Small food and packaging plants still stack filled cartons by hand at the end of the line, and the lifting wears people out. They need a cobot palletizing workstation that serves one pallet on each side while people exchange the other. It must be movable between lines with an ordinary pallet truck. We sell it from a catalogue at a middle price, so an extra kilogram or hour must earn its place.

Cartons arrive at the end of the station. The infeed may slope, so cartons can lie up to 10° out of level. The hall is dry and full of cardboard dust. A plant guard, such as a scanner, must be able to stop the station, and an emergency stop must be in reach of the operator. A carton must not fall when power or air fails.

We are a machine builder working in steel and machined parts. Our volume doesn't pay for permanent metal moulds or press tools, and fitters assemble everything with hand tools.

| Item | Target or limit |
|---|---|
| Volume | 300 a year |
| Payload | 30 kg |
| Carton | 455 x 252 x 298 mm |
| Pallets | two, 1000 x 800 x 140 mm |
| Stack | six layers |
| Infeed | carton tops 1.0 m high, carton middles 350 mm beyond the station's end |
| Rate | 6 cartons a minute |
| Floor, with both pallets, without infeed and guard | 2.3 x 2.8 m |
| Mass | at most 600 kg |
| Pallet truck | forks 160 mm wide, 520 to 685 mm over both, 85 mm high when lowered |
| Supply | 230 V single phase, 16 A; compressed air |
| Tool face | ISO 9409-1 |

## Design

**Where the cartons take the arm**

Six layers on the pallet end at 140 + 6 x 298 = 1928 mm. With 300 mm of lift over the stack, the gripping face has to reach about 2230 mm. Its lowest place, on top of the first layer, is at 438 mm. The farthest carton's middle lies about 1.05 m from the arm's vertical axis.

At 6 cartons a minute a cycle lasts 10 s. A swing of up to about 110° at 120°/s takes under a second, plus acceleration, so that speed should be enough for the large axes.

**An arm between the pallets**

A gantry would need rails more than 2.5 m up, levelled afresh after every move. A four-axis palletizing arm is simpler, but its linkage keeps the tool level and can't follow a sloping infeed. I choose six axes, with links of 830 and 810 mm.

The shoulder sits at 1544 mm on a fixed column. The wrist then works between roughly 730 and 2520 mm, about evenly above and below it. The farthest high carton needs 1.30 m of the 1.64 m that the links span. A lifting column would add a slide and a drive for reach that isn't needed.

**Standing upright without ballast**

The station weighs an estimated 450 to 520 kg. I reckon with 450 here, since weight steadies it. At full stretch the payload alone gives 30 x 9.81 x 1.81 = 533 N m, and the arm's own weight brings the total to an estimated 1070 N m.

On a 660 mm wide plinth the feet stand 254 mm from the middle. They resist 480 x 9.81 x 0.254 = 1200 N m, so almost any acceleration would tip it. Ballast that matches the chosen solution would bring the total to about 1300 kg, against a limit of 600.

Instead, two bolted beams carry feet 1192 mm out. The tipping line then runs about 0.7 m from the arm's axis, which gives 480 x 9.81 x 0.7 = 3300 N m with the weight taken over that axis. The beams are 100 x 100 x 4 tube.

The column is 180 x 180 x 8 tube, chosen for stiffness. Under 1530 N m its top turns by about 0.3 mrad, or 0.5 mm at the tool. A 120 x 5 tube would give five times that. The arm's seat is a short pedestal of its own, so only that small weldment has to be faced and drilled after welding.

**Three joint sizes, hollow through the middle**

A standard servomotor behind each reducer would be easy to buy, but would block the axis. The leads would then lie outside and be wound up by each turn. I use frameless motors and hollow strain wave units, with brake, encoders and drive board in line behind them.

| | Holds, stretched (estimate) | Rated = motor x ratio x 0.82 | Peak | Brake at joint |
|---|---|---|---|---|
| J2 | 1070 N m | 8.2 x 160 x 0.82 = 1076 | 1530 | 1440 |
| J3 | 520 N m | 4.3 x 160 x 0.82 = 564 | 840 | 800 |
| J4 | 117 N m | 1.25 x 120 x 0.82 = 123 | 215 | 204 |

J1 repeats J2, and J5 and J6 repeat J4. J4's figure is for a carton tilted by about 20°, twice the infeed's slope; turned up further, it would pass the rating. Each brake holds the load, but the gear's friction helps it: J2's slips at 1440 / 0.82 = 1756 N m, past the reducer's peak, and J3's and J4's do likewise. J2's may have at most 1530 x 0.82 / 160 = 7.8 N m, and the others must shrink too. The large unit's crossed rollers take 1600 N m of tilting, little more than the 1530 N m peak; the medium unit's take 700, less than its 840, so the tilting in a hard swing has to be worked out.

**Castings, tubes and radial screws**

The housings are T-shaped and hollow. Milled from solid, most of the metal would become chips, and die casting needs a tool that 300 stations don't pay for. They are sand cast in A356 with walls of 5 to 7 mm. Bolt rings, rims and sockets are left thicker and machined.

The links are 6061 tubes with turned end flanges, pinned and bonded. The upper tube, 125 x 5, sees 1530 N m / 54 400 mm³ = 28 MPa.

Neighbours join by a spigot in a socket with radial countersunk screws, reached from outside, where axial bolts would lie under the next housing. At the base, 16 M8 screws share the torque: 1530 / 0.088 / 16 = 1.1 kN each. Their threads lie 0.15 mm off, so the cones pull the faces together. A rubber band covers them.

**Gripping a carton next to the cabinet**

Side clamps need gaps between cartons. A few large suction cups lose everything when one hangs over an edge. I use a foam pad with 60 cells of 26 mm and a ball valve in each, which shuts a cell that isn't covered.

The inner row is laid first, with the gripper across the carton and 90 mm outward, so that the wrist clears the cabinet. Then 36 cells lie on it, 6 of them over the flaps' seam, which may leak. The other 30 hold: 30 x 531 mm² x 0.06 MPa = 956 N, against 294 N of weight. The offset lowers this to an estimated 800 N.

That row also sets the cabinet's width of 370 mm. The wrist passes it with an estimated 30 to 40 mm, so a cabinet as wide as the plinth would be hit.

**Plinth and cabinet**

The plinth is welded from laser-cut S235, mostly 6 mm thick. Its side wall and cross head are the pallet's stops, and the pallet sensors sit behind flush plates. Two fork tunnels cross it, with 102 mm from floor to roof.

The cabinet is folded from 1.5 mm DC01. Laser and brake need no part-specific tools. A fan low in the end door blows through a filter, and the air leaves high in the side. The controller and most of the supplies and switchgear are bought and sit on one backplate that is wired outside the cabinet.

Guard and emergency stop each have two channels to a safety relay. It lets the controller stop the arm, then drops torque, brakes and both contactors.

**Leads inside, hose outside**

Power and bus run from board to board through the wire tubes of J1 to J5. Only three thin cores for the tool pass J6. A loop in every output flange winds and unwinds with the axis. The large tubes have a 30 mm bore for a plug 24.6 mm across its corners.

The 25 mm vacuum hose can't share that bore, so it runs outside, in straps. It limits the useful turning range, which the controller has to respect. A vacuum filter keeps cardboard dust out of the ejector.

**Order of assembly and service**

1. Weld and coat the frames, then bolt beams, column and cabinet to the plinth, and the pedestal to the column.
2. Fit the end door, the wired backplate and the side door, then the air parts and covers.
3. Build each joint's cartridge on the bench and put it in from the housing's mouth. The encoder reader, the output's encoder ring and the board follow from behind.
4. Join the arm from the base outward, threading the leads before each coupling closes.
5. Fit gripper, caps and hose, then set each axis's zero at its marks.

For service, a cap comes off with three screws and two pry notches, and the board lies under it. The gripper leaves with four screws, a plug and the hose.

**Check against the brief**

- Volume: met in the choice of processes; no permanent metal moulds or press tools.
- Hand tools: met, except that pressing in clinch nuts and bearings has to be worked out.
- Payload 30 kg: holding torque at full stretch isn't shown: the estimate leaves under 1 % at J2's rating, so the arm's weights have to be worked out and the torque tested. At the infeed, the farthest place in use, J2 holds at most 1070 - 294 x (1.81 - 1.23) = 900 N m. Full load, reach and speed don't come together.
- Carton, pallets, six layers: met in reach, with 1.30 m used of 1.64. The clearance to the cabinet is to be tested.
- Infeed: met; 1.25 m from the axis, which takes 1.09 m of the links' 1.64, and the wrist tilts to the slope.
- Rate: to be tested.
- Floor: met, 2.07 x 2.51 m over knob and beams, of 2.3 x 2.8.
- Mass: met by estimate, 450 to 520 kg of 600; to be weighed.
- Pallet truck: the tunnels fit the forks, though with only 5 mm on the inner side of each at 520 mm. Balance on them is to be tested.
- Supply: 3.5 kW is 15.2 A at a power factor of 1, which leaves little to 16 A and nothing below a factor of 0.95, so that factor has to be worked out and the current at full load tested. The axes share a 3 kW supply. Compressed air couples on at the regulator.
- Tool face: met, ISO 9409-1-63-4-M6.
- Guard and emergency stop: met in the circuit; the stopping time is to be tested. The one button, on the console, is over 1.6 m from someone at the middle of a pallet's outer side, so each side needs its own.
- Carton on power loss: the two-coil valve stays where it is and suction goes on while air comes; to be tested. Carton on air loss: missed. There is no receiver, so the grip lasts only while foam and carton stay tight. That is the weakest point of the gripper. An air receiver behind a non-return valve must feed the ejector until the arm has set the carton down; its volume has to be worked out from the ejector's air use. A power cut can stop the plant's compressor too, and then the need is missed as well: the arm needs a battery to set the carton down, and its current and charge have to be worked out from what the axes draw on the way.
- Dust: filters are fitted; their service interval is to be tested.
- Price: not costed.

Two more points stay open. The arm has no safety-rated force or speed sensing, so it needs the guard wherever people come near. For one pallet to be exchanged while the other is served, each side needs a guard field of its own, and safety-rated monitoring of the whole arm's position, not only J1's, must stop it before it reaches the side where someone stands. That need is missed: one guard socket serves both sides, and the position sensing, its limits and the stopping distance have to be worked out. A hard stop with the arm upright adds a sideways force at shoulder height. The floor moment then comes to about 3 kN m, close to what the beams resist, so braking has to be limited and tested. The controller can't soften the spring brakes, though, so the plinth's cabinet end and both beams are bolted to floor anchors. I size these for 9 kN m, three times that stop, since all brakes set at once and a load held close in stops harder. The weight takes 450 x 9.81 x 0.7 = 3090 N m, and the far beam's anchor, 2.16 m from the tipping line, holds the rest with (9000 - 3090) / 2.16 = 2.7 kN. Each M12 anchor has to hold 5 kN in the floor at hand; that and the worst stop are to be tested. A rod goes through a 50 mm lug on each beam's sole and, under a hole in the deck, through each foot plate at the cabinet end. Rods, nuts, washers and anchors come in the box, so the model shows only their holes. The anchors sit flush, and the station can roll away once the rods are out. That means drilling the floor at each line, which buyers have yet to be asked about.

The model that follows doesn't yet show the air receiver, the arm's battery, the separate guarding of the two sides, their emergency stops or the weaker brakes. We won't release the station until all five are in.

design.py (build123d, millimetres) builds the pieces and their assembly, and ends with product, the parts list, where each made piece names the folder of its shop programs. Its other words: bodies: what moves as one, the first standing still; joins: how the copies of a body hold; joints: a tree, each at 0 in the pose drawn; stops: copies that meet at the end of a range; couples: gears, screws, belts and cables; cables: drawn only; order: each copy with the way it comes from, and how far; show: about six seconds of the product at work; beside: lies by the product; yearly: how many are made in a year; spec: the ratings, loads, sizes and flows of such a product; drives: what moves each axis; tools: tool points with their payload. Part 1 of 5:

FILE: design.py
"""Cobot palletizing workstation, 30 kg: plinth, control cabinet, column, six-axis arm and vacuum area gripper."""

from collections import defaultdict
from dataclasses import dataclass, replace
from math import acos, atan2, cos, degrees, hypot, isclose, radians, sin, sqrt, tan

from build123d import *


# ---------------------------------------------------------------- standard sizes

PITCH = {3: 0.5, 4: 0.7, 5: 0.8, 6: 1, 8: 1.25, 12: 1.75, 16: 2}
CLEAR = {3: 3.4, 4: 4.5, 5: 5.5, 6: 6.6, 8: 9, 12: 13.5, 16: 17.5}
CORE = {3: 2.5, 4: 3.3, 5: 4.2, 6: 5, 8: 6.8, 12: 10.2, 16: 14}
CAP_HEAD = {3: (5.5, 2.5), 4: (7, 3), 5: (8.5, 4), 6: (10, 5), 8: (13, 6), 12: (18, 10), 16: (24, 14)}  # ISO 4762: diameter, key
BUTTON_HEAD = {4: (7.6, 2.2, 2.5), 5: (9.5, 2.75, 3), 6: (10.5, 3.3, 4)}  # ISO 7380: diameter, height, key
SUNK_KEY, SUNK_HEAD = {5: 3, 6: 4, 8: 5}, 2.24  # ISO 10642: key, head diameter over thread
SUNK_BELOW = 0.2  # a countersunk head lies this far under its face
CLINCH_HOLE = 6.4  # self-clinching nut M5
LEAD = 0.5  # lead-in chamfer
EDGE_BREAK, LONG_EDGE = 0.3, 50  # on cut edges that a hand meets; in plates and panels, on edges and holes over this size
DOWEL_PRESS, DOWEL_SLIP = 0.03, 0.02  # reamed holes, under and over the pin
FIT, SPIGOT_PLAY = 0.04, 0.12  # play of a pilot and of a coupling's spigot, off the shaft
BOND = 0.06  # play of a bonded seat
CORD, GROOVE_W, GLAND = 2.5, 3.15, 2.1  # O-ring cord, its groove's width, and the height it is squeezed to
LIP_SEAL = 5  # height and width of a thin radial shaft seal
UP = (Align.CENTER, Align.CENTER, Align.MIN)
DOWN = (Align.CENTER, Align.CENTER, Align.MAX)

# ---------------------------------------------------------------- arm


@dataclass(frozen=True)
class Coupling:
    """A spigot in a socket, clocked by a pin and drawn home by radial countersunk screws under a rubber band."""

    d: float  # collar and neck
    spigot_d: float
    depth: float  # of the spigot, and of the band's rebate
    bore: float  # inside the spigot
    band: float  # thickness of the band
    screw: tuple
    count: int
    line: float  # from the socket's face to its screws
    pin: tuple

    rebate_d = property(lambda c: c.d - 2 * c.band)
    sleeve_d = property(lambda c: c.d - 0.8 * c.band)  # the band, before it is stretched on
    pin_r = property(lambda c: (c.rebate_d + c.spigot_d) / 4 + LEAD)
    angles = property(lambda c: [360 * (k + 0.5) / c.count for k in range(c.count)])


COUPLING_LARGE = Coupling(d=200, spigot_d=176, depth=24, bore=142, band=2, screw=(8, 25), count=16, line=13.5, pin=(4, 10))
COUPLING_MEDIUM = Coupling(d=168, spigot_d=146, depth=24, bore=112, band=2, screw=(8, 25), count=16, line=13.5, pin=(4, 10))
COUPLING_FOREARM = Coupling(d=124, spigot_d=106, depth=20, bore=78, band=2, screw=(6, 20), count=12, line=11.5, pin=(3, 10))
COUPLING_SMALL = Coupling(d=108, spigot_d=92, depth=18, bore=70, band=1.5, screw=(5, 16), count=8, line=11, pin=(3, 10))
RADIAL_SINK = 0.5  # the countersinks lie this far under the band
DRAW = 0.15  # the spigot's threads lie this much nearer the collar, so that the screws' cones press it on the socket's face
PIN_PLAY = 0.1


@dataclass(frozen=True)
class Plug:
    """An upright keyed header on a drive board and the plug that is pushed on it from above, its lead leaving sideways"""

    piece: str
    width: float
    depth: float
    height: float
    lead_z: float
    spots: tuple = (0,)  # across the lead; two, where each pole has a plug of its own

    span = property(lambda p: p.width if len(p.spots) == 1 else 2 * (p.width + 1))  # the room that it takes on the board


BUS_PLUG, BRAKE_PLUG, ENCODER_PLUG = Plug("Bus plug", 10, 5, 13, 11), Plug("Brake plug", 6, 5, 13, 10), Plug("Encoder plug", 8, 5, 13, 10)
TOOL_LEAD_PLUG = replace(BUS_PLUG, piece="Tool lead plug", width=6)
POWER_PLUG_LARGE, MOTOR_PLUG_LARGE = Plug("Power plug large", 22, 11, 18, 13), Plug("Motor plug large", 38, 11, 18, 13)
POWER_PLUG_SMALL = Plug("Power plug small", 6, 7.5, 15, 11, spots=(-3.25, 3.25))  # single poles, so that they pass the wrist's wire tubes
MOTOR_PLUG_SMALL = Plug("Motor plug small", 26, 7.5, 15, 11)
FUSED_PLUG = replace(POWER_PLUG_LARGE, piece="Fused plug", height=24)  # where the wrist's thinner lead begins
SIGNAL_PLUGS = dict(bus=BUS_PLUG, brake=BRAKE_PLUG, encoder=ENCODER_PLUG)
POWER_POLES = dict(power=2, motor=3)


@dataclass(frozen=True)
class Core:
    """Motor, brake, encoders and board of a joint"""

    name: str
    motor_d: float
    gap_d: float
    rotor_bore: float
    rim: float  # bare rim of the stack
    winding: float  # end winding
    slots: int
    barrel_d: float  # motor carrier
    notch: float  # its way out for the motor's leads
    shaft_screw: int
    shaft_pcd: float
    shoulder_d: float
    input_bearing: tuple  # bore, outside, width: in the reducer, where it locates the rotor
    bearing: tuple  # at the rotor's tail
    tube_bearing: tuple  # between the rotor shaft and the wire tube
    shaft_bore: float
    flat: float
    tube: tuple  # wire tube: diameter, wall
    brake_d: float
    brake_t: float
    brake_pcd: float
    brake_screw: tuple
    ring_d: float  # encoder rings
    board_d: float
    board_bore: float
    bridge: tuple  # how far the power stage reaches toward the motor's plug, and its width
    contact: tuple  # pitch and hole of the power contacts
    mouths: tuple  # radius at which the leads enter the plugs at the centre and at the rim
    lane: float  # power and bus run this far to each side of the axis
    wire: dict  # cable diameters; of power and tool, that of each loose core
    plugs: dict
    shim_d: float  # DIN 988, under the motor's encoder ring

    lip_d = property(lambda k: k.bearing[1] - BEARING_LIP)  # the carrier's bore behind the bearing, which centres the brake
    tube_bore = property(lambda k: k.tube[0] - 2 * k.tube[1])
    tube_foot = property(lambda k: k.tube[0] - 1)


CORE_LARGE = Core("large", motor_d=115, gap_d=87, rotor_bore=72, rim=2.8, winding=6.5, slots=24, barrel_d=125, notch=18, shaft_screw=5, shaft_pcd=62,
                  shoulder_d=53, input_bearing=(75, 90, 7), bearing=(50, 65, 7), tube_bearing=(35, 44, 5), shaft_bore=42, flat=1, tube=(38, 4),
                  brake_d=112, brake_t=18, brake_pcd=100, brake_screw=(4, 25), ring_d=72, board_d=124, board_bore=36, bridge=(45, 68), contact=(10.5, 4.5),
                  mouths=(22, 57), lane=5, wire=dict(power=4, bus=3.4, motor=7, brake=3, encoder=2.4),
                  plugs=dict(power=POWER_PLUG_LARGE, motor=MOTOR_PLUG_LARGE, **SIGNAL_PLUGS), shim_d=62)
CORE_SMALL = Core("small", motor_d=70, gap_d=51, rotor_bore=40, rim=2, winding=5, slots=18, barrel_d=76, notch=16, shaft_screw=3, shaft_pcd=33,
                  shoulder_d=27, input_bearing=(40, 52, 7), bearing=(25, 37, 7), tube_bearing=(15, 21, 4), shaft_bore=19, flat=0.6, tube=(17, 2.5),
                  brake_d=70, brake_t=14, brake_pcd=62, brake_screw=(3, 20), ring_d=44, board_d=82, board_bore=18, bridge=(27.5, 38), contact=(6.5, 2.7),
                  mouths=(12.5, 36), lane=2.5, wire=dict(power=2.2, bus=3.4, tool=1.5, motor=4, brake=3, encoder=2.4),
                  plugs=dict(power=POWER_PLUG_SMALL, motor=MOTOR_PLUG_SMALL, tool=TOOL_LEAD_PLUG, **SIGNAL_PLUGS), shim_d=35)
SKIRT, MOUTH_PLAY = 7, 0.5  # the output flange runs this far inside the housing's mouth; play of the reducer's flange there
PILOT = 3  # depth of the pilots on the reducer
ROTOR_COLLAR, END_WALL, BEARING_LIP, FLOAT = 4, 10, 3, 0.5  # float: end play of a bearing that only steadies
STANDOFF, READER_T, BOARD_T = 10, 2, 1.6
RING_T, RING_NUT, RING_PITCH, RING_SCREW = 2.5, (3, 3.5), 0.75, (3, 8)  # encoder rings; nut: wall, height
READ_HEAD, AIR_GAP, SHIM_T = 0.7, 0.5, 1  # a shim under each ring, chosen from 0.1 to 1.9, sets its gap to the read head within 0.1
RING_GAP = READ_HEAD + AIR_GAP
RIM_LEN, CAP_SPIGOT, CAP_ROOF = 16, 7, 7
PRY_NOTCH = (12, 2)  # diameter, height
MARK_D, MARK_DEPTH, MARK_Z = 3, 2, (-5, 12)  # zero marks in output flange and housing, for a gauge with two pins
SEAM_GROOVE, SEAM_SPAN = 1, 220  # depth and sweep of the seam round a casting's back
CARRIER_ANGLES = [30 + 60 * k for k in range(6)]
SHAFT_ANGLES = [60 * k for k in range(6)]
BRAKE_ANGLES, CAP_ANGLES, PRY_ANGLES = [30, 150, 270], [0, 120, 240], [90, 270]
STANDOFF_ANGLES = [60, 180, 300]  # the first two also carry the heat block
RIM_PLUGS = dict(power=22, bus=-22, motor=120, brake=212, encoder=262)  # where each cable meets the board's rim
BORE_PLUGS = dict(power=30, bus=210)  # and its centre hole
TOOL_LEAD_ANGLE = -43  # the tool's plug stands at the rim and faces the centre hole
TOOL_CORE_PCD, TOOL_CORE_ANGLES = 2, [0, 120, 240]  # the tool's lead is a bundle of loose cores
GRIP_LEN, CORE_GAP = 2.5, 0.2  # of the rubber grip in the centre hole; between leads that lie side by side
GRIP_SQUEEZE = 0.4  # the grip's holes are this much under their leads
BLOCK_EAR, BLOCK_SCREW, BOARD_SCREW = (4, 6), (3, 12), (3, 6)  # ear: margin round its screw, thickness
BOARD_PAD_T, CAP_PAD_T, CAP_PAD_GAP = 0.5, 4, 3.1  # heat pads under and over the block; the upper one takes up the scatter of the sizes below it
FIN_SLOT, FIN_DEPTH = 3, 4
EFFICIENCY = 0.82  # of a strain wave unit at its rated load


@dataclass(frozen=True)
class Joint:
    """One size of joint. z runs from the housing's mouth to the cap, x toward the neck."""

    name: str
    d: float
    length: float
    neck_z: float
    collar: float  # the output flange stands this far out of the mouth
    cap_t: float
    fins: tuple  # first groove, pitch, count
    seams: tuple  # round the barrel's back
    coupling: Coupling
    core: Core
    out_z: float  # reducer's output face
    wall: float
    rim_d: float
    cap_screw: tuple
    size: int  # strain wave unit
    ratio: int
    body_d: float
    flange_t: float
    body_len: float
    pcd: float
    screw: tuple
    screw_count: int
    out_d: float
    out_pcd: float
    out_screw: tuple
    out_count: int
    web: float
    bore: float
    stack: float
    shaft_screw_len: float
    carrier_pcd: float
    carrier_screw: tuple
    carrier_t: float
    motor_nm: float
    brake_nm: float  # holds the load, and through the gear stays under the peak
    peak: float  # the reducer's limit for starting and stopping
    speed: float
    loop: float  # half the width of the leads' service loop in the output flange
    mark: float  # angle of the output flange's zero mark; the housing's lies opposite its neck

    rated = property(lambda j: round(EFFICIENCY * j.motor_nm * j.ratio))
    mouth_d = property(lambda j: j.coupling.d + MOUTH_PLAY)
    seal_d = property(lambda j: j.coupling.d + 2)
    skirt_d = property(lambda j: j.seal_d - 2 * LIP_SEAL)
    seat_z = property(lambda j: SKIRT + 1 + j.screw[0] + j.flange_t)
    ring_z = property(lambda j: j.seat_z + j.screw[1] - j.flange_t + 10)  # back of the housing's bolt ring
    back_z = property(lambda j: j.seat_z + j.body_len)
    input_bearing_z = property(lambda j: j.back_z - 6)
    input_z = property(lambda j: j.back_z + 7)
    stack_z = property(lambda j: j.input_z + ROTOR_COLLAR)
    hub_z = property(lambda j: j.stack_z + j.stack + 1)
    bearing_z = property(lambda j: j.hub_z + 8)
    brake_z = property(lambda j: j.bearing_z + END_WALL)
    standoff_z = property(lambda j: j.brake_z + j.core.brake_t)
    reader_z = property(lambda j: j.standoff_z + STANDOFF)
    board_z = property(lambda j: j.reader_z + READER_T + STANDOFF)
    web_z = property(lambda j: j.out_z - j.web)
    tube_z = property(lambda j: j.web_z + PILOT)
    tube_bearing_z = property(lambda j: j.standoff_z - 6)
    nut_z = property(lambda j: j.reader_z + READER_T + RING_GAP + RING_T)
    tube_end = property(lambda j: j.nut_z + RING_NUT[1] + LEAD)
    notch_z = property(lambda j: j.hub_z + 1)
    lead_z = property(lambda j: j.stack_z + j.stack + j.core.winding)  # the motor's leads leave the winding
    block_h = property(lambda j: j.length + j.cap_t - CAP_ROOF - CAP_PAD_GAP - j.board_z - BOARD_T)
    cap_pcd = property(lambda j: (j.d + j.rim_d) / 2)
    cap_grip = property(lambda j: j.cap_t - j.cap_screw[0] - 1)
    screw_angles = property(lambda j: [360 * (k + 0.5) / j.screw_count for k in range(j.screw_count)])
    out_angles = property(lambda j: [360 * (k + 0.5) / j.out_count for k in range(j.out_count)])


LARGE = Joint("large", d=216, length=214, neck_z=108, collar=26, cap_t=14, fins=(12, 10, 7), seams=(140,), coupling=COUPLING_LARGE, core=CORE_LARGE,
              out_z=-4, wall=7, rim_d=186, cap_screw=(4, 16), size=50, ratio=160, body_d=170, flange_t=16, body_len=46, pcd=186,
              screw=(6, 30), screw_count=24, out_d=160, out_pcd=120, out_screw=(8, 25), out_count=20, web=12, bore=52, stack=50, shaft_screw_len=65,
              carrier_pcd=148, carrier_screw=(5, 16), carrier_t=8, motor_nm=8.2, brake_nm=9, peak=1530, speed=120, loop=44, mark=180)
MEDIUM = replace(LARGE, name="medium", d=182, length=184, neck_z=92, collar=16, fins=(10, 9, 6), seams=(120,), coupling=COUPLING_MEDIUM, wall=6,
                 rim_d=154, size=40, body_d=140, flange_t=14, body_len=40, pcd=155, screw=(6, 25), screw_count=12, out_d=118, out_pcd=88,
                 out_count=12, bore=46, stack=25, shaft_screw_len=40, carrier_pcd=132.5, carrier_screw=(3, 12), carrier_t=6,
                 motor_nm=4.3, brake_nm=5, peak=840, loop=36, mark=0)
SMALL = Joint("small", d=118, length=156, neck_z=62, collar=18, cap_t=12, fins=(10, 6.5, 5), seams=(), coupling=COUPLING_SMALL, core=CORE_SMALL,
              out_z=-2, wall=5, rim_d=96, cap_screw=(3, 14), size=25, ratio=120, body_d=90, flange_t=9, body_len=26, pcd=99,
              screw=(4, 16), screw_count=12, out_d=76, out_pcd=58, out_screw=(6, 16), out_count=8, web=8, bore=25, stack=18, shaft_screw_len=30,
              carrier_pcd=83, carrier_screw=(3, 12), carrier_t=6, motor_nm=1.25, brake_nm=1.7, peak=215, speed=234, loop=24.5, mark=180)


@dataclass(frozen=True)
class Housing:
    joint: Joint
    neck: float  # from the axis to the socket's face
    socket: Coupling
    blend: float  # fillet between neck and barrel


BASE_HOUSING = Housing(LARGE, neck=140, socket=COUPLING_LARGE, blend=3)
SHOULDER_HOUSING = Housing(LARGE, neck=146, socket=COUPLING_MEDIUM, blend=12)
ELBOW_HOUSING = Housing(MEDIUM, neck=120, socket=COUPLING_FOREARM, blend=8)
WRIST_HOUSING = Housing(SMALL, neck=92, socket=COUPLING_SMALL, blend=6)
ELBOW_D, ELBOW_LEN, ELBOW_NECK_Z, ELBOW_NECK, ELBOW_ROUND, ELBOW_WALL = 178, 220, 116, 114, 11, 6  # the bend at the upper arm's end
ELBOW_DOME, ELBOW_SEAM_Z = 500, 194  # radius of its closed end, and the seam round it

MOUNT_Z = 1290
BASE_H, BASE_D, BASE_WALL, BASE_FLANGE_D, BASE_FLANGE_T = 120, 206, 9, 270, 22
BASE_PCD, BASE_SCREW, BASE_DOWEL, BASE_DOWEL_ANGLES = 238, (12, 45), (8, 20), (90, 270)
BASE_ANGLES = [22.5 + 45 * k for k in range(8)]
BASE_PLUG_Z, BASE_PLUG_M = 50, 25

UPPER_ARM, FOREARM = 830, 810
UPPER_TUBE, FOREARM_TUBE = (125, 5), (95, 4)  # diameter, wall
LINK_COLLAR, LINK_CONE = 8, 16
LINK_STUB, LINK_STUB_WALL, LINK_PLAY, LINK_PIN, LINK_PIN_Z = 60, 4, 0.5, (6, 8), 20  # the bonded seat in each end of a tube
UPPER_TUBE_LEN = UPPER_ARM - SHOULDER_HOUSING.neck - ELBOW_NECK - 2 * (LINK_COLLAR + LINK_CONE)
FOREARM_TUBE_LEN = FOREARM - ELBOW_HOUSING.neck - WRIST_HOUSING.neck - 2 * (LINK_COLLAR + LINK_CONE)
YAW, LEAN, DROOP = -22.5, 12, 33.5

TOOL_D, TOOL_LEN, TOOL_PCD, TOOL_PILOT, TOOL_SCREW, TOOL_DOWEL = 80, 30, 63, (40, 6), (6, 20), (6, 14)  # ISO 9409-1-63-4-M6
TOOL_RING_D, TOOL_RINGS = 94, ((9,), (12, 18), (21,))  # the flange steps down in two rings; their edges, from the housing's mouth
TOOL_ANGLES, TOOL_DOWEL_ANGLE = [0, 90, 180, 270], 45
TOOL_SOCKET_ANGLE, TOOL_SOCKET_Z, TOOL_SOCKET_R = 135, -12, 45  # its seat in the flange's rim, between two of the reducer's screws
TOOL_SOCKET_THREAD, TOOL_SOCKET_TAIL, TOOL_SOCKET_FLANGE = (10, 0.75), 12, (13, 3)  # M8 socket, IEC 61076-2-104
TOOL_SOCKET_CORE, TOOL_SOCKET_WAY = 9.3, 8  # its tapping drill, and the way for its lead
TOOL_PLUG_THREAD, TOOL_PLUG_RING, TOOL_PLUG_D, TOOL_PLUG_BEND = (8, 1, 6.5), (10, 11), 12.5, (19, 24)  # angled plug: to its bend, and on to its cable
STEM_LEN, STEM_D, STEM_BORE, STEM_FLANGE = 134, 46, 25, 10
STEM_FOOT_ANGLES, STEM_KEYHOLE, STEM_PILOT = [45, 135, 225, 315], 11, 5

GRIP_L, GRIP_W, GRIP_H, GRIP_R = 400, 250, 36.5, 6
GRIP_ROOF, GRIP_WALL, GRIP_RIB, GRIP_BOSS, GRIP_CORNER = 4, 10, 6, 10, 10  # inside
GRIP_CHANNEL, GRIP_CHANNEL_Y = (30, 12), 55  # through the ribs, so that the pockets share one vacuum
GRIP_SCREW, GASKET_T, GASKET_GAP, SUCTION_T, FILM_T, FOAM_T, FOAM_INSET = (4, 12), 1, 0.8, 4, 0.5, 20, 11
SUCTION_Z, BONDED_SEAL = GASKET_GAP + SUCTION_T, (6.7, 11, 1)  # the plate's underside, below the rim; seal under the stem's screws
GRIP_SCREWS = [(90 * k, s * (GRIP_W - GRIP_WALL) / 2) for k in range(-2, 3) for s in (-1, 1)] + [(s * (GRIP_L - GRIP_WALL) / 2, y) for s in (-1, 1) for y in (-45, 45)]
CELLS, CELL_PITCH, CELL_D = (10, 6), 37, 26  # suction cells
VALVE_BALL, VALVE_POCKET, VALVE_SEAT, VALVE_SLOT = 2.5, (3.8, 2.6), 1.5, (8, 1.2)  # a ball valve in each cell
INNER_ROW_OFFSET = 90  # of the gripper from the middle of a carton that is laid beside the cabinet
HOSE_PORT, SWITCH_PORT = (40, 85), (45, -70)  # on the gripper's roof
HOSE_THREAD, SWITCH_THREAD, SWITCH_CASE = (20, 1.5), (10, 1), (68, 32, 24)

HOSE_D, HOSE_BORE, HOSE_GAP, STRAP_W, STRAP_T = 25, 20, 5, 24, 1.5
NIPPLE_H = 70
BARB_LEN, CLIP_W = 24, 9
UPPER_STRAPS, FOREARM_STRAPS = (345, 500, 640), (190, 360, 515, 670)  # from the link's first axis

# ---------------------------------------------------------------- plinth, beams and column

PLINTH_FRONT, PLINTH_BACK, PLINTH_W, PLINTH_LOW, DECK_Z, PLATE = -1145, 900, 660, 20, 220, 6
HEAD_X, HEAD_W, HEAD_END_T = 660, 1380, 12  # the cross head at the arm's end
COVER_T = 2
FRAME_FRONT, WALL_H, INNER_W = PLINTH_FRONT + COVER_T, DECK_Z - PLATE - PLINTH_LOW, PLINTH_W - 2 * PLATE
TUNNELS, TUNNEL_W, TUNNEL_H, TUNNEL_T = (-340, 180), 330, 82, 4  # for pallet trucks 520 to 685 over forks of 160
RIB_H, PAD_T = 100, 20  # under the column
FOOT_M, FOOT_PLATE, FOOT_PLATE_T, FOOT_PLATE_Z, FOOT_ACCESS = 16, 140, 20, 75, 64
FOOT_THREAD = (35, 135)  # over the floor
FEET = [(x, s * (INNER_W - FOOT_PLATE) / 2) for x in (FRAME_FRONT + PLATE + FOOT_PLATE / 2, PLINTH_BACK - PLATE - FOOT_PLATE / 2) for s in (-1, 1)]
ANCHOR_HOLE, ANCHOR_ACCESS, ANCHOR_OFF, ANCHOR_LUG = 18, 30, 48, 50  # for M12 rods into the floor, with play and unlike the feet's threads; off: from a foot, both ways; lug: on the beams' soles
ANCHORS = [(x + ANCHOR_OFF, y + s * ANCHOR_OFF) for (x, y), s in zip(FEET, (-1, 1))]  # at the cabinet's end
COVER_SCREWS = [(y, z) for y in (-305, 305) for z in (-45, 75)]  # from the middle of the front rib
SENSOR_PLATE_Z, SIDE_SENSOR_X, HEAD_SENSOR_Y = 110, 530, 555
SENSOR_PLATE, SENSOR_GAP, SENSOR_PITCH, SENSOR_SCREW = 150, 1, 126, (5, 12)  # flush in its wall: the walls are the pallet's stops
SENSOR_RISE, SENSOR_WINDOW, SENSOR_M, SENSOR_LEN, HOLDER_PITCH = 15, 28, 18, 55, (70, 86)  # the sensor, above the plate's middle
SENSOR_HOLDER, SENSOR_FRAME = (86, 102, 5), 174  # behind the plate
DECK_PORT, WALL_PORT, DECK_PORT_D = (270, 60), (770, 150), 40  # the sensors' cables

BEAM, BEAM_WALL, BEAM_R, BEAM_X, BEAM_Z, BEAM_END = 100, 4, 8, 800, 160, 1250
BEAM_FLANGE, BEAM_BOLTS, BEAM_SCREW = (180, 12), (140, 64), (12, 25)
BEAM_LEN = BEAM_END - COVER_T - PLATE - HEAD_W / 2 - BEAM_FLANGE[1]
BEAM_ACCESS, BEAM_CAP_PITCH, BEAM_CAP_SCREW, LEG_LOW = 50, 72, (6, 12), 10
LEG_LEN = BEAM_Z - BEAM / 2 - FOOT_PLATE_T - LEG_LOW

COLUMN, COLUMN_WALL, COLUMN_R, COLUMN_FOOT, GUSSET = 180, 8, 16, (380, 300, 20), (90, 220, 8)
COLUMN_BOLTS, COLUMN_SCREW = [(x, s * 122) for x in (-160, -55, 55, 160) for s in (-1, 1)], (16, 45)
PEDESTAL_T, PEDESTAL_BORE, PEDESTAL_LAND = 24, 100, (170, 1)  # land: what the facing leaves inside the arm's base
PEDESTAL_TUBE, COLUMN_HEAD, COLUMN_HEAD_PITCH = 100, (260, 260, 20), 220  # the pedestal is a short weldment, bolted on the column
PEDESTAL_Z = MOUNT_Z - PEDESTAL_T - PEDESTAL_TUBE - COLUMN_HEAD[2]
COLUMN_LEN = PEDESTAL_Z - COLUMN_HEAD[2] - DECK_Z - COLUMN_FOOT[2]

# ---------------------------------------------------------------- cabinet: x from the end door's face, z from the deck

CAB_X, CAB_L, CAB_W, CAB_H = -1125, 920, 370, 1040
SHEET, FLANGE, BEVEL, LIP = 1.5, 30, 45, 20
KNEE_Z, SLOPE, APRON = 730, 43, 16  # the console starts at this height and hangs down over the end door
FRONT_W = CAB_W - 2 * BEVEL
SLOPE_LEN = (CAB_H - KNEE_Z) / sin(radians(SLOPE))
ROOF_X = SLOPE_LEN * cos(radians(SLOPE))
SEAM = 1.5
SEAM_X, COVER_END = 98, 355  # from the first axis
MID_COVER_X = CAB_X + CAB_L + SEAM
MID_COVER_L, REAR_COVER_X = SEAM_X - SEAM / 2 - MID_COVER_X, SEAM_X + SEAM / 2
REAR_COVER_L = COVER_END - REAR_COVER_X
FLANGE_Y = CAB_W / 2 - 17  # line of the screws in the top flanges
FOOT_FLANGE, FOOT_Y = 35, CAB_W / 2 + 22  # the panels' lower edges turn outward, where a driver reaches their screws
CAB_BOLTS, MID_BOLTS, REAR_BOLTS = (110, 480, 850), (50, MID_COVER_L - 50), (40, 175)  # along each panel
DECK_SCREW, LID_SCREW, RISER_SCREW, LID_T = (6, 10), (5, 8), (5, 10), 3
HATCH, HATCH_Z, HATCH_LAP = (160, 800), 460, 20  # opening in the rear cover, to reach the air parts and the inlets
HATCH_SCREWS = [(s * (HATCH[0] + HATCH_LAP) / 2, k * HATCH[1] / 2) for s in (-1, 1) for k in (-1, 0, 1)]
FILTER, FILTER_CUT, SIDE_FILTER, END_FILTER_Z = 160, 125, (625, 900), 120
FILTER_LATCH, FILTER_LATCH_AT = (16, 9, 2), (62, -71)
SCREEN, SCREEN_CUT, SCREEN_S = (196, 252, 8), (160, 216), 312  # along the slope, across it
SCREEN_SCREWS, SCREEN_SCREW, SCREEN_DEPTH = (178, 160), (4, 6), 36
PANE, PANE_ROOM, PANE_TAPE = (160, 220, 1.5), 1, 0.5
SCREEN_SOCKETS, SCREEN_SOCKET = dict(data=0, supply=-40), (14, 16, 8)  # on its back
BUTTON_S, BUTTON_HOLE, BUTTON_KEY = 108, 22.3, (3.2, 24.1)  # IEC 60947-5-1; key notch: width, size over it
STOP_Y, BUTTON_YS, SOCKET_Y = 52, (2, -44, -90), 100
BEACON_X, BEACON_Y = 480, 118
ISOLATOR_Z, END_LOCK_Z, END_LOCK_Y, LOCK_HOLE, LOCK_FLATS = 530, 642, 88, 19.2, 16.2  # the locks sit in double-D holes
ISOLATOR_SCREWS, ISOLATOR_HOLE, ISOLATOR_SHAFT = (48, 48), 12, 6  # the handle is screwed on the end door from behind
ISOLATOR_CASE, ISOLATOR_PITCH = (52, 62, 56), 74  # the switch stays in the cabinet, on a bar between its sides
ISOLATOR_BAR, ISOLATOR_BAR_X = (CAB_W - 2 * SHEET, 96, 3), 78
SEAL, SEAL_GAP = (10, 5), 3.5  # the doors' foam strips, and what they are squeezed to
END_RAIL, END_SEAL_Z, END_RIB, END_RIB_AT = 46, (32, 710), (560, 25, 3), (112, 335)  # behind the end door
END_POST_HOLE, SPARE_HOLE, SPARE_Z = 7.1, 16, 45  # clinch posts under its screws; spare entry in the far bevel
END_DOOR_LOW, END_SCREW_Z = 2, 25
END_SCREW_Y = FRONT_W / 2 - LIP / 2 - 2
DOOR_X, DOOR_Z, DOOR_GAP, DOOR_INSET = (110, 840), (70, 970), 2.5, 100  # the opening in the far side
DOOR_LOCK_X, DOOR_LOCK_ZS = DOOR_X[0] + 36, (170, 600)
DOOR_REBATE, DOOR_SEAT = (-3 * SHEET, 10), LIP + SEAL_GAP  # the frame behind it: its two edges from the opening's, and its depth
PAN_GAP = 0.3  # at the corners of a folded pan
HINGE_ZS, HINGE_H, HINGE_LEAF, HINGE_T, HINGE_HOLES, HINGE_SCREW = (210, 830), 60, 30, 6, (19, 18), (5, 12)
HINGE_X = DOOR_X[1] - DOOR_GAP / 2
BULKHEAD_PORTS, BULKHEAD_PORT_D = dict(mains=(124, 180), arm=(124, 800), air=(-124, 330)), 50
GROMMET_WALL, EARTH_M, TOOTHED_T = 3, 4, 0.5
STUD_LEN, STUD_FLANGE = 10, (5.5, 1)  # ISO 13918 PT
END_EARTH, SIDE_EARTH, REAR_EARTH, DECK_EARTH = (-70, 350), (800, HINGE_ZS[1]), (132, 90), (-670, -40)  # each has an earth wire of its own
BACKPLATE, BACKPLATE_AT, BACKPLATE_OFF = (660, 620, 4), (490, 395), 20
BACKPLATE_POSTS, POST_HOLE, POST_SCREW, UNIT_SCREW = (620, 580), 8.7, (6, 12), (4, 8)
RAIL_LEN, RAIL_Y, RAIL_SCREWS = 560, 215, (-265, 0, 265)  # EN 60715, 35 x 7.5; on the backplate, from its middle
RAIL_UNITS = {"Terminal block": (-232, 50, 60, 50), "Circuit breaker": (-183, 36, 84, 72), "Backup converter": (-135, 32, 124, 102),
              "Control supply": (-80, 50, 124, 112), "Safety relay": (-10, 45, 100, 114), "IO module": (70, 96, 96, 60),
              "Contactor": (170, 45, 86, 92), "Precharge relay": (262, 18, 86, 64)}  # x, width, height, depth
CONTACTOR_PITCH = 55
PLATE_UNITS = {"Mains filter": (215, 20, 110, 70, 50), "Arm supply": (150, -180, 280, 178, 64), "Brake chopper": (-150, 50, 200, 60, 40),
               "Controller": (-170, -150, 240, 190, 72), "Precharge resistor": (60, 50, 66, 48, 26)}  # x, y, length, height, depth
UNIT_EAR = 9  # screws lie this far outside a unit's case
BACKUP, BACKUP_AT, BACKUP_PITCH = (190, 170, 56), (430, 870), (85, 150)  # battery unit, on six screws through the near side
AIR_UNITS = {"Air valve": (330, 36, 90, 15), "Ejector": (540, 60, 182, BARB_LEN), "Vacuum filter": (760, 60, 80, BARB_LEN)}  # z, width, height, ports
TUBE_PORT, BARB_PORT, AIR_WALL = (12, 8), (HOSE_BORE, 14), 5  # ports: outside and bore, for the 10 mm air tube and for the hose
AIR_PORTS = {"Air valve": (TUBE_PORT, TUBE_PORT), "Ejector": (TUBE_PORT, BARB_PORT), "Vacuum filter": (BARB_PORT, BARB_PORT)}  # below, above
AIR_Y, AIR_DEPTH, AIR_COIL, AIR_SCREW, AIR_SCREW_PITCH = -125, 50, 45, (5, 10), 60
AIR_COILS = dict(grip=22, release=-22)  # the valve's two coils, along it
AIR_PILOTS, AIR_PILOT = {"Air valve": 1, "Ejector": -1}, (43, 8)  # the end that has a pilot port; its depth and length
EXHAUST, EXHAUST_THREAD, EXHAUST_HOLE = -65, (33.25, 2.309, 15), 34  # along the ejector; its silencer stands outside, on a G 1 thread
BOWL, BOWL_DEPTH = (70, 110), 42  # the vacuum filter's clear bowl lies behind the hatch
REGULATOR_AT, REGULATOR, REGULATOR_PITCH = (-162, 220), 40, 24  # on the outside of the rear cover
REGULATOR_BOWL, REGULATOR_DISPLAY, REGULATOR_OUTLET = (36, 85), (30, 22), 10  # the outlet's elbow ends this far from the wall
AIR_ENTRY, AIR_ENTRY_D, GAUGE_ENTRY, GAUGE_ENTRY_D = (AIR_Y, REGULATOR_AT[1]), 14, (AIR_Y, REGULATOR_AT[1] - 40), 8
REAR_Y = 132
REAR_PORTS = {"Mains inlet": (REAR_Y, 180, 32.3), "Conveyor socket": (REAR_Y, 300, BUTTON_HOLE), "Guard socket": (REAR_Y, 400, BUTTON_HOLE),
              "Release switch": (REAR_Y, 900, BUTTON_HOLE)}  # y, z, hole
DUCT, DUCT_WALL, DUCT_X, DUCT_LOW = (120, 60), 3, (138, 312), 1305
RISER, RISER_X, RISER_PORT, RISER_FOOT, RISER_SCREW_Y = (40, 60), 232, 25, (60, 110, 8), 43
LID_Z = DECK_Z + CAB_H
ELBOW_FITTING, ELBOW_FITTING_HOLE, ELBOW_FITTING_H, ELBOW_FITTING_BARBS = (185, AIR_Y), 32.3, 24, (45, 40)  # barbs: out and down
ELBOW_FITTING_TURN = 50  # the outer barb points along the hose's loop round the base

PALLET = (1000, 800, 140)
PALLET_AT = (HEAD_X - PALLET[0] / 2, -(PLINTH_W + PALLET[1]) / 2)  # pushed home against head wall and side wall
CARTON, CARTON_AT, CARTON_GAP, CARTON_STAGGER = (455, 252, 298), (145, -732), (16, 6), 20


# ---------------------------------------------------------------- features used by many pieces


def polar(d, angles, z=0):
    """Points on a bolt circle."""
    return [(d / 2 * cos(radians(a)), d / 2 * sin(radians(a)), z) for a in angles]


def corners(length, width):
    return [(i * length / 2, k * width / 2) for i in (-1, 1) for k in (-1, 1)]


def turned(profile, plane=Plane.XY, mode=Mode.ADD):
    """Revolves a profile of (radius, z) about the plane's z."""
    with BuildSketch(Plane(plane.origin, plane.x_dir, -plane.y_dir)) as half:
        Polygon(*profile, align=None)
    revolve(half.sketch, Axis(plane.origin, plane.z_dir), mode=mode)


def broken(profile):
    """A profile in which each corner given as (radius, z, size) is chamfered."""
    points = []
    for before, (r, z, *size), after in zip(profile[-1:] + profile, profile, profile[1:] + profile[:1]):
        here = Vector(r, z)
        ends = [here + (Vector(other[:2]) - here).normalized() * size[0] for other in (before, after)] if size else [here]
        points += [(round(p.X, 4), round(p.Y, 4)) for p in ends]
    return points


def tap_depths(m, engaged):
    """Depth of thread and of its drilling for a screw that goes in so far."""
    return engaged + 2 * PITCH[m], engaged + 5 * PITCH[m]


def tapped(m, engaged):
    """Blind threads at the current locations."""
    thread, drilled = tap_depths(m, engaged)
    Cylinder(m / 2, thread, align=DOWN, mode=Mode.SUBTRACT)
    Cylinder(CORE[m] / 2, drilled, align=DOWN, mode=Mode.SUBTRACT)


def drilled(plane, d, depth):
    """A blind hole below the plane, ending in the drill's point."""
    turned([(0, 0), (d / 2, 0), (d / 2, -depth), (0, -depth - 0.3 * d)], plane, Mode.SUBTRACT)


def radial(d, z, angles, plane=Plane.XY):
    """Planes on a cylinder, their z pointing outward."""
    ways = [plane.x_dir * cos(radians(a)) + plane.y_dir * sin(radians(a)) for a in angles]
    return [Plane(plane.origin + plane.z_dir * z + way * d / 2, plane.z_dir, way) for way in ways]


def screw_seats(c, face, draw=0):
    """A socket's countersinks or, with draw, the heads in them; the socket's face looks along the plane's z."""
    return radial(c.rebate_d - 2 * (RADIAL_SINK - draw), draw - c.line, c.angles, face)


def socket(c, face):
    """Machines a socket: bore with lead-in, rebate for the band, countersunk holes, and the hole for the pin."""
    r, out, m = c.spigot_d / 2, c.d / 2 + 5, c.screw[0]
    turned([(0, 0), (r + 1, 0), (r, -1), (r, -c.depth - 2), (0, -c.depth - 2)], face, Mode.SUBTRACT)
    turned([(c.rebate_d / 2, 0), (out, 0), (out, -c.depth), (c.rebate_d / 2, -c.depth)], face, Mode.SUBTRACT)
    head, hole, wall = SUNK_HEAD * m / 2, CLEAR[m] / 2, (c.rebate_d - c.spigot_d) / 2
    for seat in screw_seats(c, face):
        turned([(0, RADIAL_SINK + 0.2), (head + RADIAL_SINK + 0.2, RADIAL_SINK + 0.2), (hole, hole - head), (hole, -wall - 1), (0, -wall - 1)], seat, Mode.SUBTRACT)
    drilled(face.shift_origin(face.from_local_coords((c.pin_r, 0))), c.pin[0] + PIN_PLAY, c.pin[1] / 2 + 1)


def spigot_seats(c, collar_z):
    return radial(c.spigot_d, collar_z + DRAW - c.line, c.angles)


def spigot_holes(c, collar_z):
    """Radial threads through a spigot that hangs below its collar, and the pin's hole in the collar."""
    with Locations(*[seat.offset(1) for seat in spigot_seats(c, collar_z)]):
        Cylinder(c.screw[0] / 2, (c.spigot_d - c.bore) / 2 + 3, align=DOWN, mode=Mode.SUBTRACT)
    drilled(Plane((c.pin_r, 0, collar_z), z_dir=(0, 0, -1)), c.pin[0] - DOWEL_PRESS, c.pin[1] / 2 + 1)


def zero_marks(j):
    """In the output flange's collar and in the housing; they stand in line at the axis's zero."""
    return radial(j.coupling.d, MARK_Z[0], [j.mark])[0], radial(j.d, MARK_Z[1], [180])[0]


def seam(d, z):
    """A V round the back of a barrel whose neck points to +x."""
    with BuildSketch(Plane.XZ.rotated((0, 0, 180 - SEAM_SPAN / 2))) as section:
        Polygon((d / 2 - SEAM_GROOVE, z), (d / 2 + SEAM_GROOVE, z - 2 * SEAM_GROOVE), (d / 2 + SEAM_GROOVE, z + 2 * SEAM_GROOVE), align=None)
    revolve(section.sketch, Axis.Z, SEAM_SPAN, mode=Mode.SUBTRACT)


def setback(angle, t=SHEET):
    """From a sharp corner of sheet to where its bend begins; the inside radius is one thickness."""
    return 2 * t * tan(radians(angle / 2))


def panel(plane, outline, t=SHEET):
    """A flat of sheet whose outer face lies in the plane."""
    with BuildSketch(plane) as flat:
        Polygon(*outline, align=None)
    extrude(flat.sketch, t, dir=plane.z_dir)


def fold(edge, start, end, angle, t=SHEET):
    """A bend from start to end along the plane's x, toward its z. Gives the plane of the next flat."""
    centre = edge.origin + edge.z_dir * 2 * t
    with BuildSketch(Plane(edge.origin, edge.x_dir, -edge.y_dir)) as section:
        Polygon((start, 0), (end, 0), (end, t), (start, t), align=None)
    revolve(section.sketch, Axis(centre, edge.x_dir), angle)
    inward = edge.z_dir * cos(radians(angle)) - edge.y_dir * sin(radians(angle))
    return Plane(centre - inward * 2 * t, edge.x_dir, inward)


def flange(edge, start, end, height, t=SHEET):
    """A square flange of that outside height."""
    leg = height - setback(90, t)
    panel(fold(edge, start, end, 90, t), [(start, 0), (end, 0), (end, leg), (start, leg)], t)


def pierce(plane, points, d):
    """Round holes through sheet that lies at the plane."""
    with BuildSketch(plane) as holes:
        with Locations(*points):
            Circle(d / 2)
    extrude(holes.sketch, LID_T, both=True, mode=Mode.SUBTRACT)


def pan(plane, outline, height):
    """A tray whose floor's outer face lies in the plane; its walls rise along z from an outline that runs counter-clockwise."""
    # Its corners are welded shut and dressed, but drawn as they are folded
    points, b, leg = [Vector(p) for p in outline], setback(90), height - setback(90)
    ways = [(after - here).normalized() for here, after in zip(points, points[1:] + points[:1])]
    cuts = [tan(radians(before.get_angle(after)) / 2) for before, after in zip(ways[-1:] + ways, ways)]
    inward = [Vector(-u.Y, u.X) for u in ways]
    panel(plane, [tuple(p + (u * cut + n) * b)[:2] for p, u, n, cut in zip(points, ways, inward, cuts)])
    for k, (start, end) in enumerate(zip(points, points[1:] + points[:1])):
        origin, along = plane.from_local_coords(end + inward[k] * b), plane.from_local_coords(start) - plane.from_local_coords(end)
        near, far, length = cuts[(k + 1) % len(points)], cuts[k], (end - start).length
        root, tip = (b * near + SHEET, length - b * far - SHEET), (SHEET * near + PAN_GAP / 2, length - SHEET * far - PAN_GAP / 2)
        panel(fold(Plane(origin, along, plane.z_dir), *root, 90), [(root[0], 0), (root[1], 0), (tip[1], b), (tip[1], leg), (tip[0], leg), (tip[0], b)])


def lock_holes(plane, points):
    """Double-D."""
    with BuildSketch(plane) as holes:
        with Locations(*points):
            Circle(LOCK_HOLE / 2)
            with GridLocations(LOCK_FLATS + LOCK_HOLE, 0, 2, 1):
                Rectangle(LOCK_HOLE, LOCK_HOLE, mode=Mode.SUBTRACT)
    extrude(holes.sketch, LID_T, both=True, mode=Mode.SUBTRACT)


def key_notch(plane, at, turn=0):
    """In a button's hole, for the lug of a switch that is worked by turning."""
    width, over = BUTTON_KEY
    with BuildSketch(plane) as notch:
        with Locations(Pos(at) * Rot(0, 0, turn)):
            Rectangle(over - BUTTON_HOLE / 2, width, align=(Align.MIN, Align.CENTER))
    extrude(notch.sketch, LID_T, both=True, mode=Mode.SUBTRACT)


def window(plane, at, width, height, radius=2):
    with BuildSketch(plane) as opening:
        with Locations(at):
            RectangleRounded(width, height, radius)
    extrude(opening.sketch, LID_T, both=True, mode=Mode.SUBTRACT)


def deburred(blank, t=SHEET):
    """A plate or panel that hands meet, with its long cut edges broken on both faces."""
    with BuildPart() as piece:
        add(blank)
        cuts = [face for face in piece.faces() if any(isclose(edge.length, t, abs_tol=1e-4) for edge in face.edges())]
        chamfer([edge for face in cuts for edge in face.edges() if (2 * edge.radius if edge.is_closed else edge.length) > LONG_EDGE], EDGE_BREAK)
    return piece.part


# ---------------------------------------------------------------- arm castings


def neck_face(neck, z):
    return Plane((neck, 0, z), x_dir=(0, 0, 1), z_dir=(1, 0, 0))


def blend_neck(builder, radius):
    """Rounds the seam where the neck meets the barrel."""
    fillet([e for e in builder.edges() if e.geom_type not in (GeomType.LINE, GeomType.CIRCLE)], radius)


def neck_room(c, neck, wall, stock=0):
    """Profile of the hollow behind a socket, from the barrel's axis to the socket's face."""
    r, wide, deep = c.spigot_d / 2 - stock, c.d / 2 - wall, c.depth - stock
    return [(0, 0), (r, 0), (r, -deep), (wide, r - wide - deep), (wide, -neck), (0, -neck)]


def housing_outside(h):
    j = h.joint
    r, nose = j.d / 2, j.mouth_d / 2 + 3
    with BuildPart() as body:
        turned([(0, 0), (nose, 0), (r, r - nose), (r, j.length), (0, j.length)], Plane.XY.rotated((0, 0, 180)))
        with Locations(neck_face(h.neck, j.neck_z)):
            Cylinder(h.socket.d / 2, h.neck, align=DOWN)
        blend_neck(body, h.blend)
        for z in j.seams:
            seam(j.d, z)
    return body.part


def housing_room(h, stock=0):
    """The cored hollow; with stock, as it is before the bores are machined."""
    j = h.joint
    ring, shell, rim = j.body_d / 2 - stock, j.d / 2 - j.wall, j.rim_d / 2 - stock
    rim_z, slope = j.length - RIM_LEN, 0.4
    with BuildPart() as room:
        turned(neck_room(h.socket, h.neck, j.wall, stock), neck_face(h.neck, j.neck_z), Mode.ADD)
        for low, high in ((0, j.ring_z), (rim_z, j.length)):  # bolt ring and rim run on across the neck
            with Locations((0, 0, low)):
                Cylinder(j.d / 2 - 1, high - low, align=UP, mode=Mode.SUBTRACT)
        turned([(0, 0), (ring, 0), (ring, j.ring_z - 1 - slope * stock), (shell, j.ring_z - 1 + slope * (shell - ring - stock)),
                (shell, rim_z + 1 - slope * (shell - rim - stock)), (rim, rim_z + 1 + slope * stock), (rim, j.length), (0, j.length)],
               Plane.XY.rotated((0, 0, 180)))
    return room.part


def mouth_profile(j):
    """From the housing's nose inward: seat of the lip seal, bore and seat of the reducer's flange, lead-in of its pilot."""
    seal, mouth, ring, floor = j.seal_d / 2, j.mouth_d / 2, j.body_d / 2, LEAD + LIP_SEAL
    return [(seal + LEAD, 0), (seal, LEAD), (seal, floor), (mouth, floor), (mouth, j.seat_z), (ring + LEAD, j.seat_z), (ring, j.seat_z + LEAD)]


def housing(h):
    """T-shaped joint housing: mouth and bolt ring for the reducer, rim for the cap, socket in the neck."""
    j = h.joint
    rim = j.rim_d / 2
    outside, room = housing_outside(h), housing_room(h)
    with BuildPart() as body:
        add(outside)
        add(room, mode=Mode.SUBTRACT)
        turned([(0, 0), *mouth_profile(j), (0, j.seat_z + LEAD)], mode=Mode.SUBTRACT)
        turned([(0, j.length), (rim + 1, j.length), (rim, j.length - 1), (0, j.length - 1)], mode=Mode.SUBTRACT)
        socket(h.socket, neck_face(h.neck, j.neck_z))
        with Locations(*[Location(p, (180, 0, 0)) for p in polar(j.pcd, j.screw_angles, j.seat_z)]):
            tapped(j.screw[0], j.screw[1] - j.flange_t)
        with Locations(*polar(j.cap_pcd, CAP_ANGLES, j.length)):
            tapped(j.cap_screw[0], j.cap_screw[1] - j.cap_grip)
        drilled(zero_marks(j)[1], MARK_D, MARK_DEPTH)
    return body.part


def make_base_housing():
    return housing(BASE_HOUSING)


def make_shoulder_housing():
    return housing(SHOULDER_HOUSING)


def make_elbow_housing():
    return housing(ELBOW_HOUSING)


def make_wrist_housing():
    return housing(WRIST_HOUSING)


ELBOW_MOUTH = Plane((0, 0, 0), x_dir=(1, 0, 0), z_dir=(0, 0, -1))


def elbow_dome(builder, inset):
    with Locations((0, 0, ELBOW_LEN - ELBOW_DOME)):
        Sphere(ELBOW_DOME - inset, rotation=(0, 0, 180), mode=Mode.INTERSECT)
    fillet([e for e in builder.edges().filter_by(GeomType.CIRCLE) if e.arc_center.Z > ELBOW_NECK_Z], ELBOW_ROUND - inset)

def elbow_outside():
    c, r = COUPLING_MEDIUM, ELBOW_D / 2
    with BuildPart() as body:
        turned([(0, 0), (c.d / 2, 0), (c.d / 2, c.depth - 4), (r, c.depth + 1), (r, ELBOW_LEN + 1), (0, ELBOW_LEN + 1)], Plane.XY.rotated((0, 0, 180)))
        elbow_dome(body, 0)
        with Locations(neck_face(ELBOW_NECK, ELBOW_NECK_Z)):
            Cylinder(c.d / 2, ELBOW_NECK, align=DOWN)
        blend_neck(body, 4)
        seam(ELBOW_D, ELBOW_SEAM_Z)
    return body.part


def elbow_room(stock=0):
    c, r = COUPLING_MEDIUM, ELBOW_D / 2 - ELBOW_WALL
    bore, deep = c.spigot_d / 2 - stock, c.depth - stock
    with BuildPart() as room:
        turned([(0, 0), (bore, 0), (bore, deep), (r, deep + r - bore), (r, ELBOW_LEN), (0, ELBOW_LEN)], Plane.XY.rotated((0, 0, 180)))
        elbow_dome(room, ELBOW_WALL)
        turned(neck_room(c, ELBOW_NECK, ELBOW_WALL, stock), neck_face(ELBOW_NECK, ELBOW_NECK_Z))
    return room.part


def make_elbow_bend():
    """Closed bend that joins the upper arm to the elbow joint's output."""
    outside, room = elbow_outside(), elbow_room()
    with BuildPart() as body:
        add(outside)
        add(room, mode=Mode.SUBTRACT)
        socket(COUPLING_MEDIUM, ELBOW_MOUTH)
        socket(COUPLING_MEDIUM, neck_face(ELBOW_NECK, ELBOW_NECK_Z))
    return body.part


def base_outside():
    r = BASE_D / 2
    return broken([(0, 0), (BASE_FLANGE_D / 2, 0), (BASE_FLANGE_D / 2, BASE_FLANGE_T, 2), (r, BASE_FLANGE_T, 4), (r, BASE_H), (0, BASE_H)])


def base_room(stock=0):
    c, r = COUPLING_LARGE, BASE_D / 2 - BASE_WALL
    bore, low = c.spigot_d / 2 - stock, BASE_H - c.depth + stock
    return [(0, 0), (r, 0), (r, low - r + bore), (bore, low), (bore, BASE_H), (0, BASE_H)]


def make_arm_base():
    with BuildPart() as base:
        turned(base_outside())
        turned(base_room(), mode=Mode.SUBTRACT)
        socket(COUPLING_LARGE, Plane.XY.offset(BASE_H))
        with Locations(*polar(BASE_PCD, BASE_ANGLES, BASE_FLANGE_T)):
            Hole(CLEAR[BASE_SCREW[0]] / 2, BASE_FLANGE_T)
        with Locations(*polar(BASE_PCD, BASE_DOWEL_ANGLES, BASE_FLANGE_T)):
            Hole((BASE_DOWEL[0] + DOWEL_SLIP) / 2, BASE_FLANGE_T)
        with Locations(neck_face(BASE_D / 2, BASE_PLUG_Z)):  # thread of the arm's connector
            Cylinder(BASE_PLUG_M / 2, 2 * BASE_WALL, align=DOWN, mode=Mode.SUBTRACT)
    return base.part


# ---------------------------------------------------------------- turned pieces of the joints


def cap_profile(j):
    """z = 0 on the housing's rim."""
    r, spigot = j.d / 2, (j.rim_d - 0.2) / 2
    return broken([(0, j.cap_t), (0, j.cap_t - CAP_ROOF), (spigot - 5, j.cap_t - CAP_ROOF), (spigot - 5, -CAP_SPIGOT), (spigot, -CAP_SPIGOT, LEAD),
                   (spigot, 0), (r, 0, LEAD), (r, j.cap_t, j.cap_t / 4)])


def cap_groove(j):
    """Bottom radius and lower flank of the O-ring's groove."""
    return j.rim_d / 2 - GLAND, -CAP_SPIGOT + 1.85


def ring_groove(bottom, low):
    turned([(bottom, low), (bottom + 4, low), (bottom + 4, low + GROOVE_W), (bottom, low + GROOVE_W)], mode=Mode.SUBTRACT)


def fin_grooves(j):
    first, pitch, count = j.fins
    return [first + k * pitch for k in range(count)]


def cap(j):
    m = j.cap_screw[0]
    with BuildPart() as lid:
        turned(cap_profile(j))
        ring_groove(*cap_groove(j))
        with Locations(*[(x, 0, j.cap_t) for x in fin_grooves(j)]):
            Box(FIN_SLOT, j.d, FIN_DEPTH, align=DOWN, mode=Mode.SUBTRACT)
        with Locations(*polar(j.cap_pcd, CAP_ANGLES, j.cap_t)):
            CounterBoreHole(CLEAR[m] / 2, m, j.cap_t - j.cap_grip, j.cap_t)
        with BuildSketch() as notches:  # a blade levers the cap off its O-ring here
            with Locations(*polar(j.d, PRY_ANGLES)):
                Circle(PRY_NOTCH[0] / 2)
        extrude(notches.sketch, PRY_NOTCH[1], mode=Mode.SUBTRACT)
    return lid.part


def flange_inside(j):
    """The side of an output flange that faces the reducer, from the wire tube's seat out to the skirt on which the lip seal runs."""
    k, skirt = j.core, j.skirt_d / 2
    seat, pilot, hollow = (k.tube_foot + BOND) / 2, (j.out_d + FIT) / 2, j.body_d / 2 + 1
    return [(k.tube_bore / 2, j.tube_z), (seat, j.tube_z), (seat, j.out_z, LEAD), (pilot, j.out_z), (pilot, j.out_z + PILOT, LEAD),
            (hollow, j.out_z + PILOT), (hollow, SKIRT, LEAD), (skirt, SKIRT, 1), (skirt, 0), (j.coupling.d / 2, 0, LEAD)]


def output_flange_profile(j):
    c = j.coupling
    spigot, end = (c.spigot_d - SPIGOT_PLAY) / 2, -j.collar - c.depth
    return broken([*flange_inside(j), (c.d / 2, -j.collar, LEAD), (spigot, -j.collar), (spigot, end, 1), (c.bore / 2, end, LEAD),
                   (c.bore / 2, j.web_z), (j.core.tube_bore / 2, j.web_z, 1)])


def output_flange(j):
    with BuildPart() as disc:
        turned(output_flange_profile(j))
        with Locations(*polar(j.out_pcd, j.out_angles, j.out_z)):
            Hole(CLEAR[j.out_screw[0]] / 2, j.web)
        spigot_holes(j.coupling, -j.collar)
        drilled(zero_marks(j)[0], MARK_D, MARK_DEPTH)
    return disc.part


def tool_flange_profile():
    j, (pilot, depth) = SMALL, TOOL_PILOT
    rings = [(d / 2, -z) for d, zs in zip((j.coupling.d, TOOL_RING_D, TOOL_D), TOOL_RINGS) for z in zs]
    return broken([*flange_inside(j), *rings, (TOOL_D / 2, -TOOL_LEN, LEAD), (pilot / 2, -TOOL_LEN, LEAD),
                   (pilot / 2, depth - TOOL_LEN), (j.core.tube_bore / 2, depth - TOOL_LEN, 1)])


def tool_socket_seat():
    """Its x points to the tool."""
    return radial(2 * TOOL_SOCKET_R, TOOL_SOCKET_Z, [TOOL_SOCKET_ANGLE])[0].location * Rot(0, 0, 180)


def make_tool_flange():
    """ISO 9409-1-63-4-M6, with the tool's socket in its rim."""
    j, m, (socket_m, pitch) = SMALL, SMALL.out_screw[0], TOOL_SOCKET_THREAD
    on_face = lambda d, angles: [Location(p, (180, 0, 0)) for p in polar(d, angles, -TOOL_LEN)]
    with BuildPart() as disc:
        turned(tool_flange_profile())
        drilled(zero_marks(j)[0], MARK_D, MARK_DEPTH)
        with Locations(*on_face(j.out_pcd, j.out_angles)):
            CounterBoreHole(CLEAR[m] / 2, m, TOOL_LEN + j.web_z, TOOL_LEN + j.out_z)
        with Locations(*on_face(TOOL_PCD, TOOL_ANGLES)):
            tapped(TOOL_SCREW[0], TOOL_SCREW[1] - STEM_FLANGE)
        with Locations(*on_face(TOOL_PCD, [TOOL_DOWEL_ANGLE])):
            Hole((TOOL_DOWEL[0] + DOWEL_SLIP) / 2, TOOL_DOWEL[1] / 2 + 1)
            Hole(TOOL_DOWEL[0] / 2 - 0.1, TOOL_DOWEL[1] / 2 + 3)
        with Locations(tool_socket_seat()):
            Cylinder(TOOL_SOCKET_FLANGE[0] / 2 + LEAD, j.d / 2, align=UP, mode=Mode.SUBTRACT)
            Cylinder(socket_m / 2, TOOL_SOCKET_TAIL + 2 * pitch, align=DOWN, mode=Mode.SUBTRACT)
            Cylinder(TOOL_SOCKET_CORE / 2, TOOL_SOCKET_TAIL + 4 * pitch, align=DOWN, mode=Mode.SUBTRACT)
            Cylinder(TOOL_SOCKET_WAY / 2, TOOL_SOCKET_R, align=DOWN, mode=Mode.SUBTRACT)
    return disc.part


def carrier_profile(j):
    k = j.core
    bore, top, seat, lip_z = (k.motor_d + BOND) / 2, j.stack_z + j.stack, k.bearing[1] / 2 + 0.015, j.brake_z - BEARING_LIP + FLOAT
    return broken([(bore, j.back_z, LEAD), (j.body_d / 2 - 0.25, j.back_z, LEAD), (j.body_d / 2 - 0.25, j.back_z + j.carrier_t),
                   (k.barrel_d / 2, j.back_z + j.carrier_t), (k.barrel_d / 2, j.brake_z, 1), (k.lip_d / 2, j.brake_z, 0.3),
                   (k.lip_d / 2, lip_z), (seat, lip_z), (seat, j.bearing_z, LEAD),
                   (k.motor_d / 2 - k.rim + 1, j.bearing_z), (k.motor_d / 2 - k.rim + 1, top), (bore, top)])


def lead_notch(k):
    """The two ends of the notch's middle line. It is open through end wall and barrel, so the leads go ahead of the stator."""
    return [polar(d, [RIM_PLUGS["motor"]])[0] for d in (k.bearing[1] + END_WALL + k.notch, k.barrel_d + k.notch + 4)]


def motor_carrier(j):
    """Bell that holds the stator, the rotor's tail bearing and the brake"""
    k = j.core
    inner, outer = lead_notch(k)
    with BuildPart() as bell:
        turned(carrier_profile(j))
        with Locations(*polar(j.carrier_pcd, CARRIER_ANGLES, j.back_z + j.carrier_t)):
            Hole(CLEAR[j.carrier_screw[0]] / 2, j.carrier_t)
        with Locations(*polar(k.brake_pcd, BRAKE_ANGLES, j.brake_z)):
            Hole(k.brake_screw[0] / 2, END_WALL)
        with BuildSketch(Plane.XY.offset(j.notch_z)) as notch:
            SlotCenterPoint(outer, inner, k.notch)
        extrude(notch.sketch, j.brake_z - j.notch_z, mode=Mode.SUBTRACT)
    return bell.part


def shaft_profile(j):
    k = j.core
    bore, pilot, hub, tail, end = k.shaft_bore / 2, (j.bore - FIT) / 2, (k.rotor_bore - BOND) / 2, k.bearing[0] / 2 + 0.005, j.reader_z - 2
    seat, floor = k.tube_bearing[1] / 2 + 0.015, j.tube_bearing_z - FLOAT
    return broken([(bore, j.input_z - PILOT), (pilot, j.input_z - PILOT, LEAD), (pilot, j.input_z), (k.rotor_bore / 2 + 2, j.input_z, LEAD),
                   (k.rotor_bore / 2 + 2, j.stack_z), (hub, j.stack_z), (hub, j.hub_z, LEAD), (k.shoulder_d / 2, j.hub_z),
                   (k.shoulder_d / 2, j.bearing_z), (tail, j.bearing_z), (tail, end, LEAD), (seat, end, 0.3), (seat, floor), (bore, floor)])


def rotor_shaft(j):
    """Hollow shaft from the wave generator to the encoder, with a flat for the brake's hub and the encoder's set screw"""
    k = j.core
    with BuildPart() as shaft:
        turned(shaft_profile(j))
        with Locations(*polar(k.shaft_pcd, SHAFT_ANGLES, j.hub_z)):
            Hole(CLEAR[k.shaft_screw] / 2, j.hub_z - j.input_z)
        with Locations((k.bearing[0] / 2 - k.flat, 0, j.brake_z)):
            Box(2 * k.flat, k.bearing[0], j.reader_z - j.brake_z, align=(Align.MIN, Align.CENTER, Align.MIN), mode=Mode.SUBTRACT)
    return shaft.part


def tube(d, wall, length):
    with BuildPart() as pipe:
        with BuildSketch():
            Circle(d / 2)
            Circle(d / 2 - wall, mode=Mode.SUBTRACT)
        extrude(amount=length)
    return pipe.part
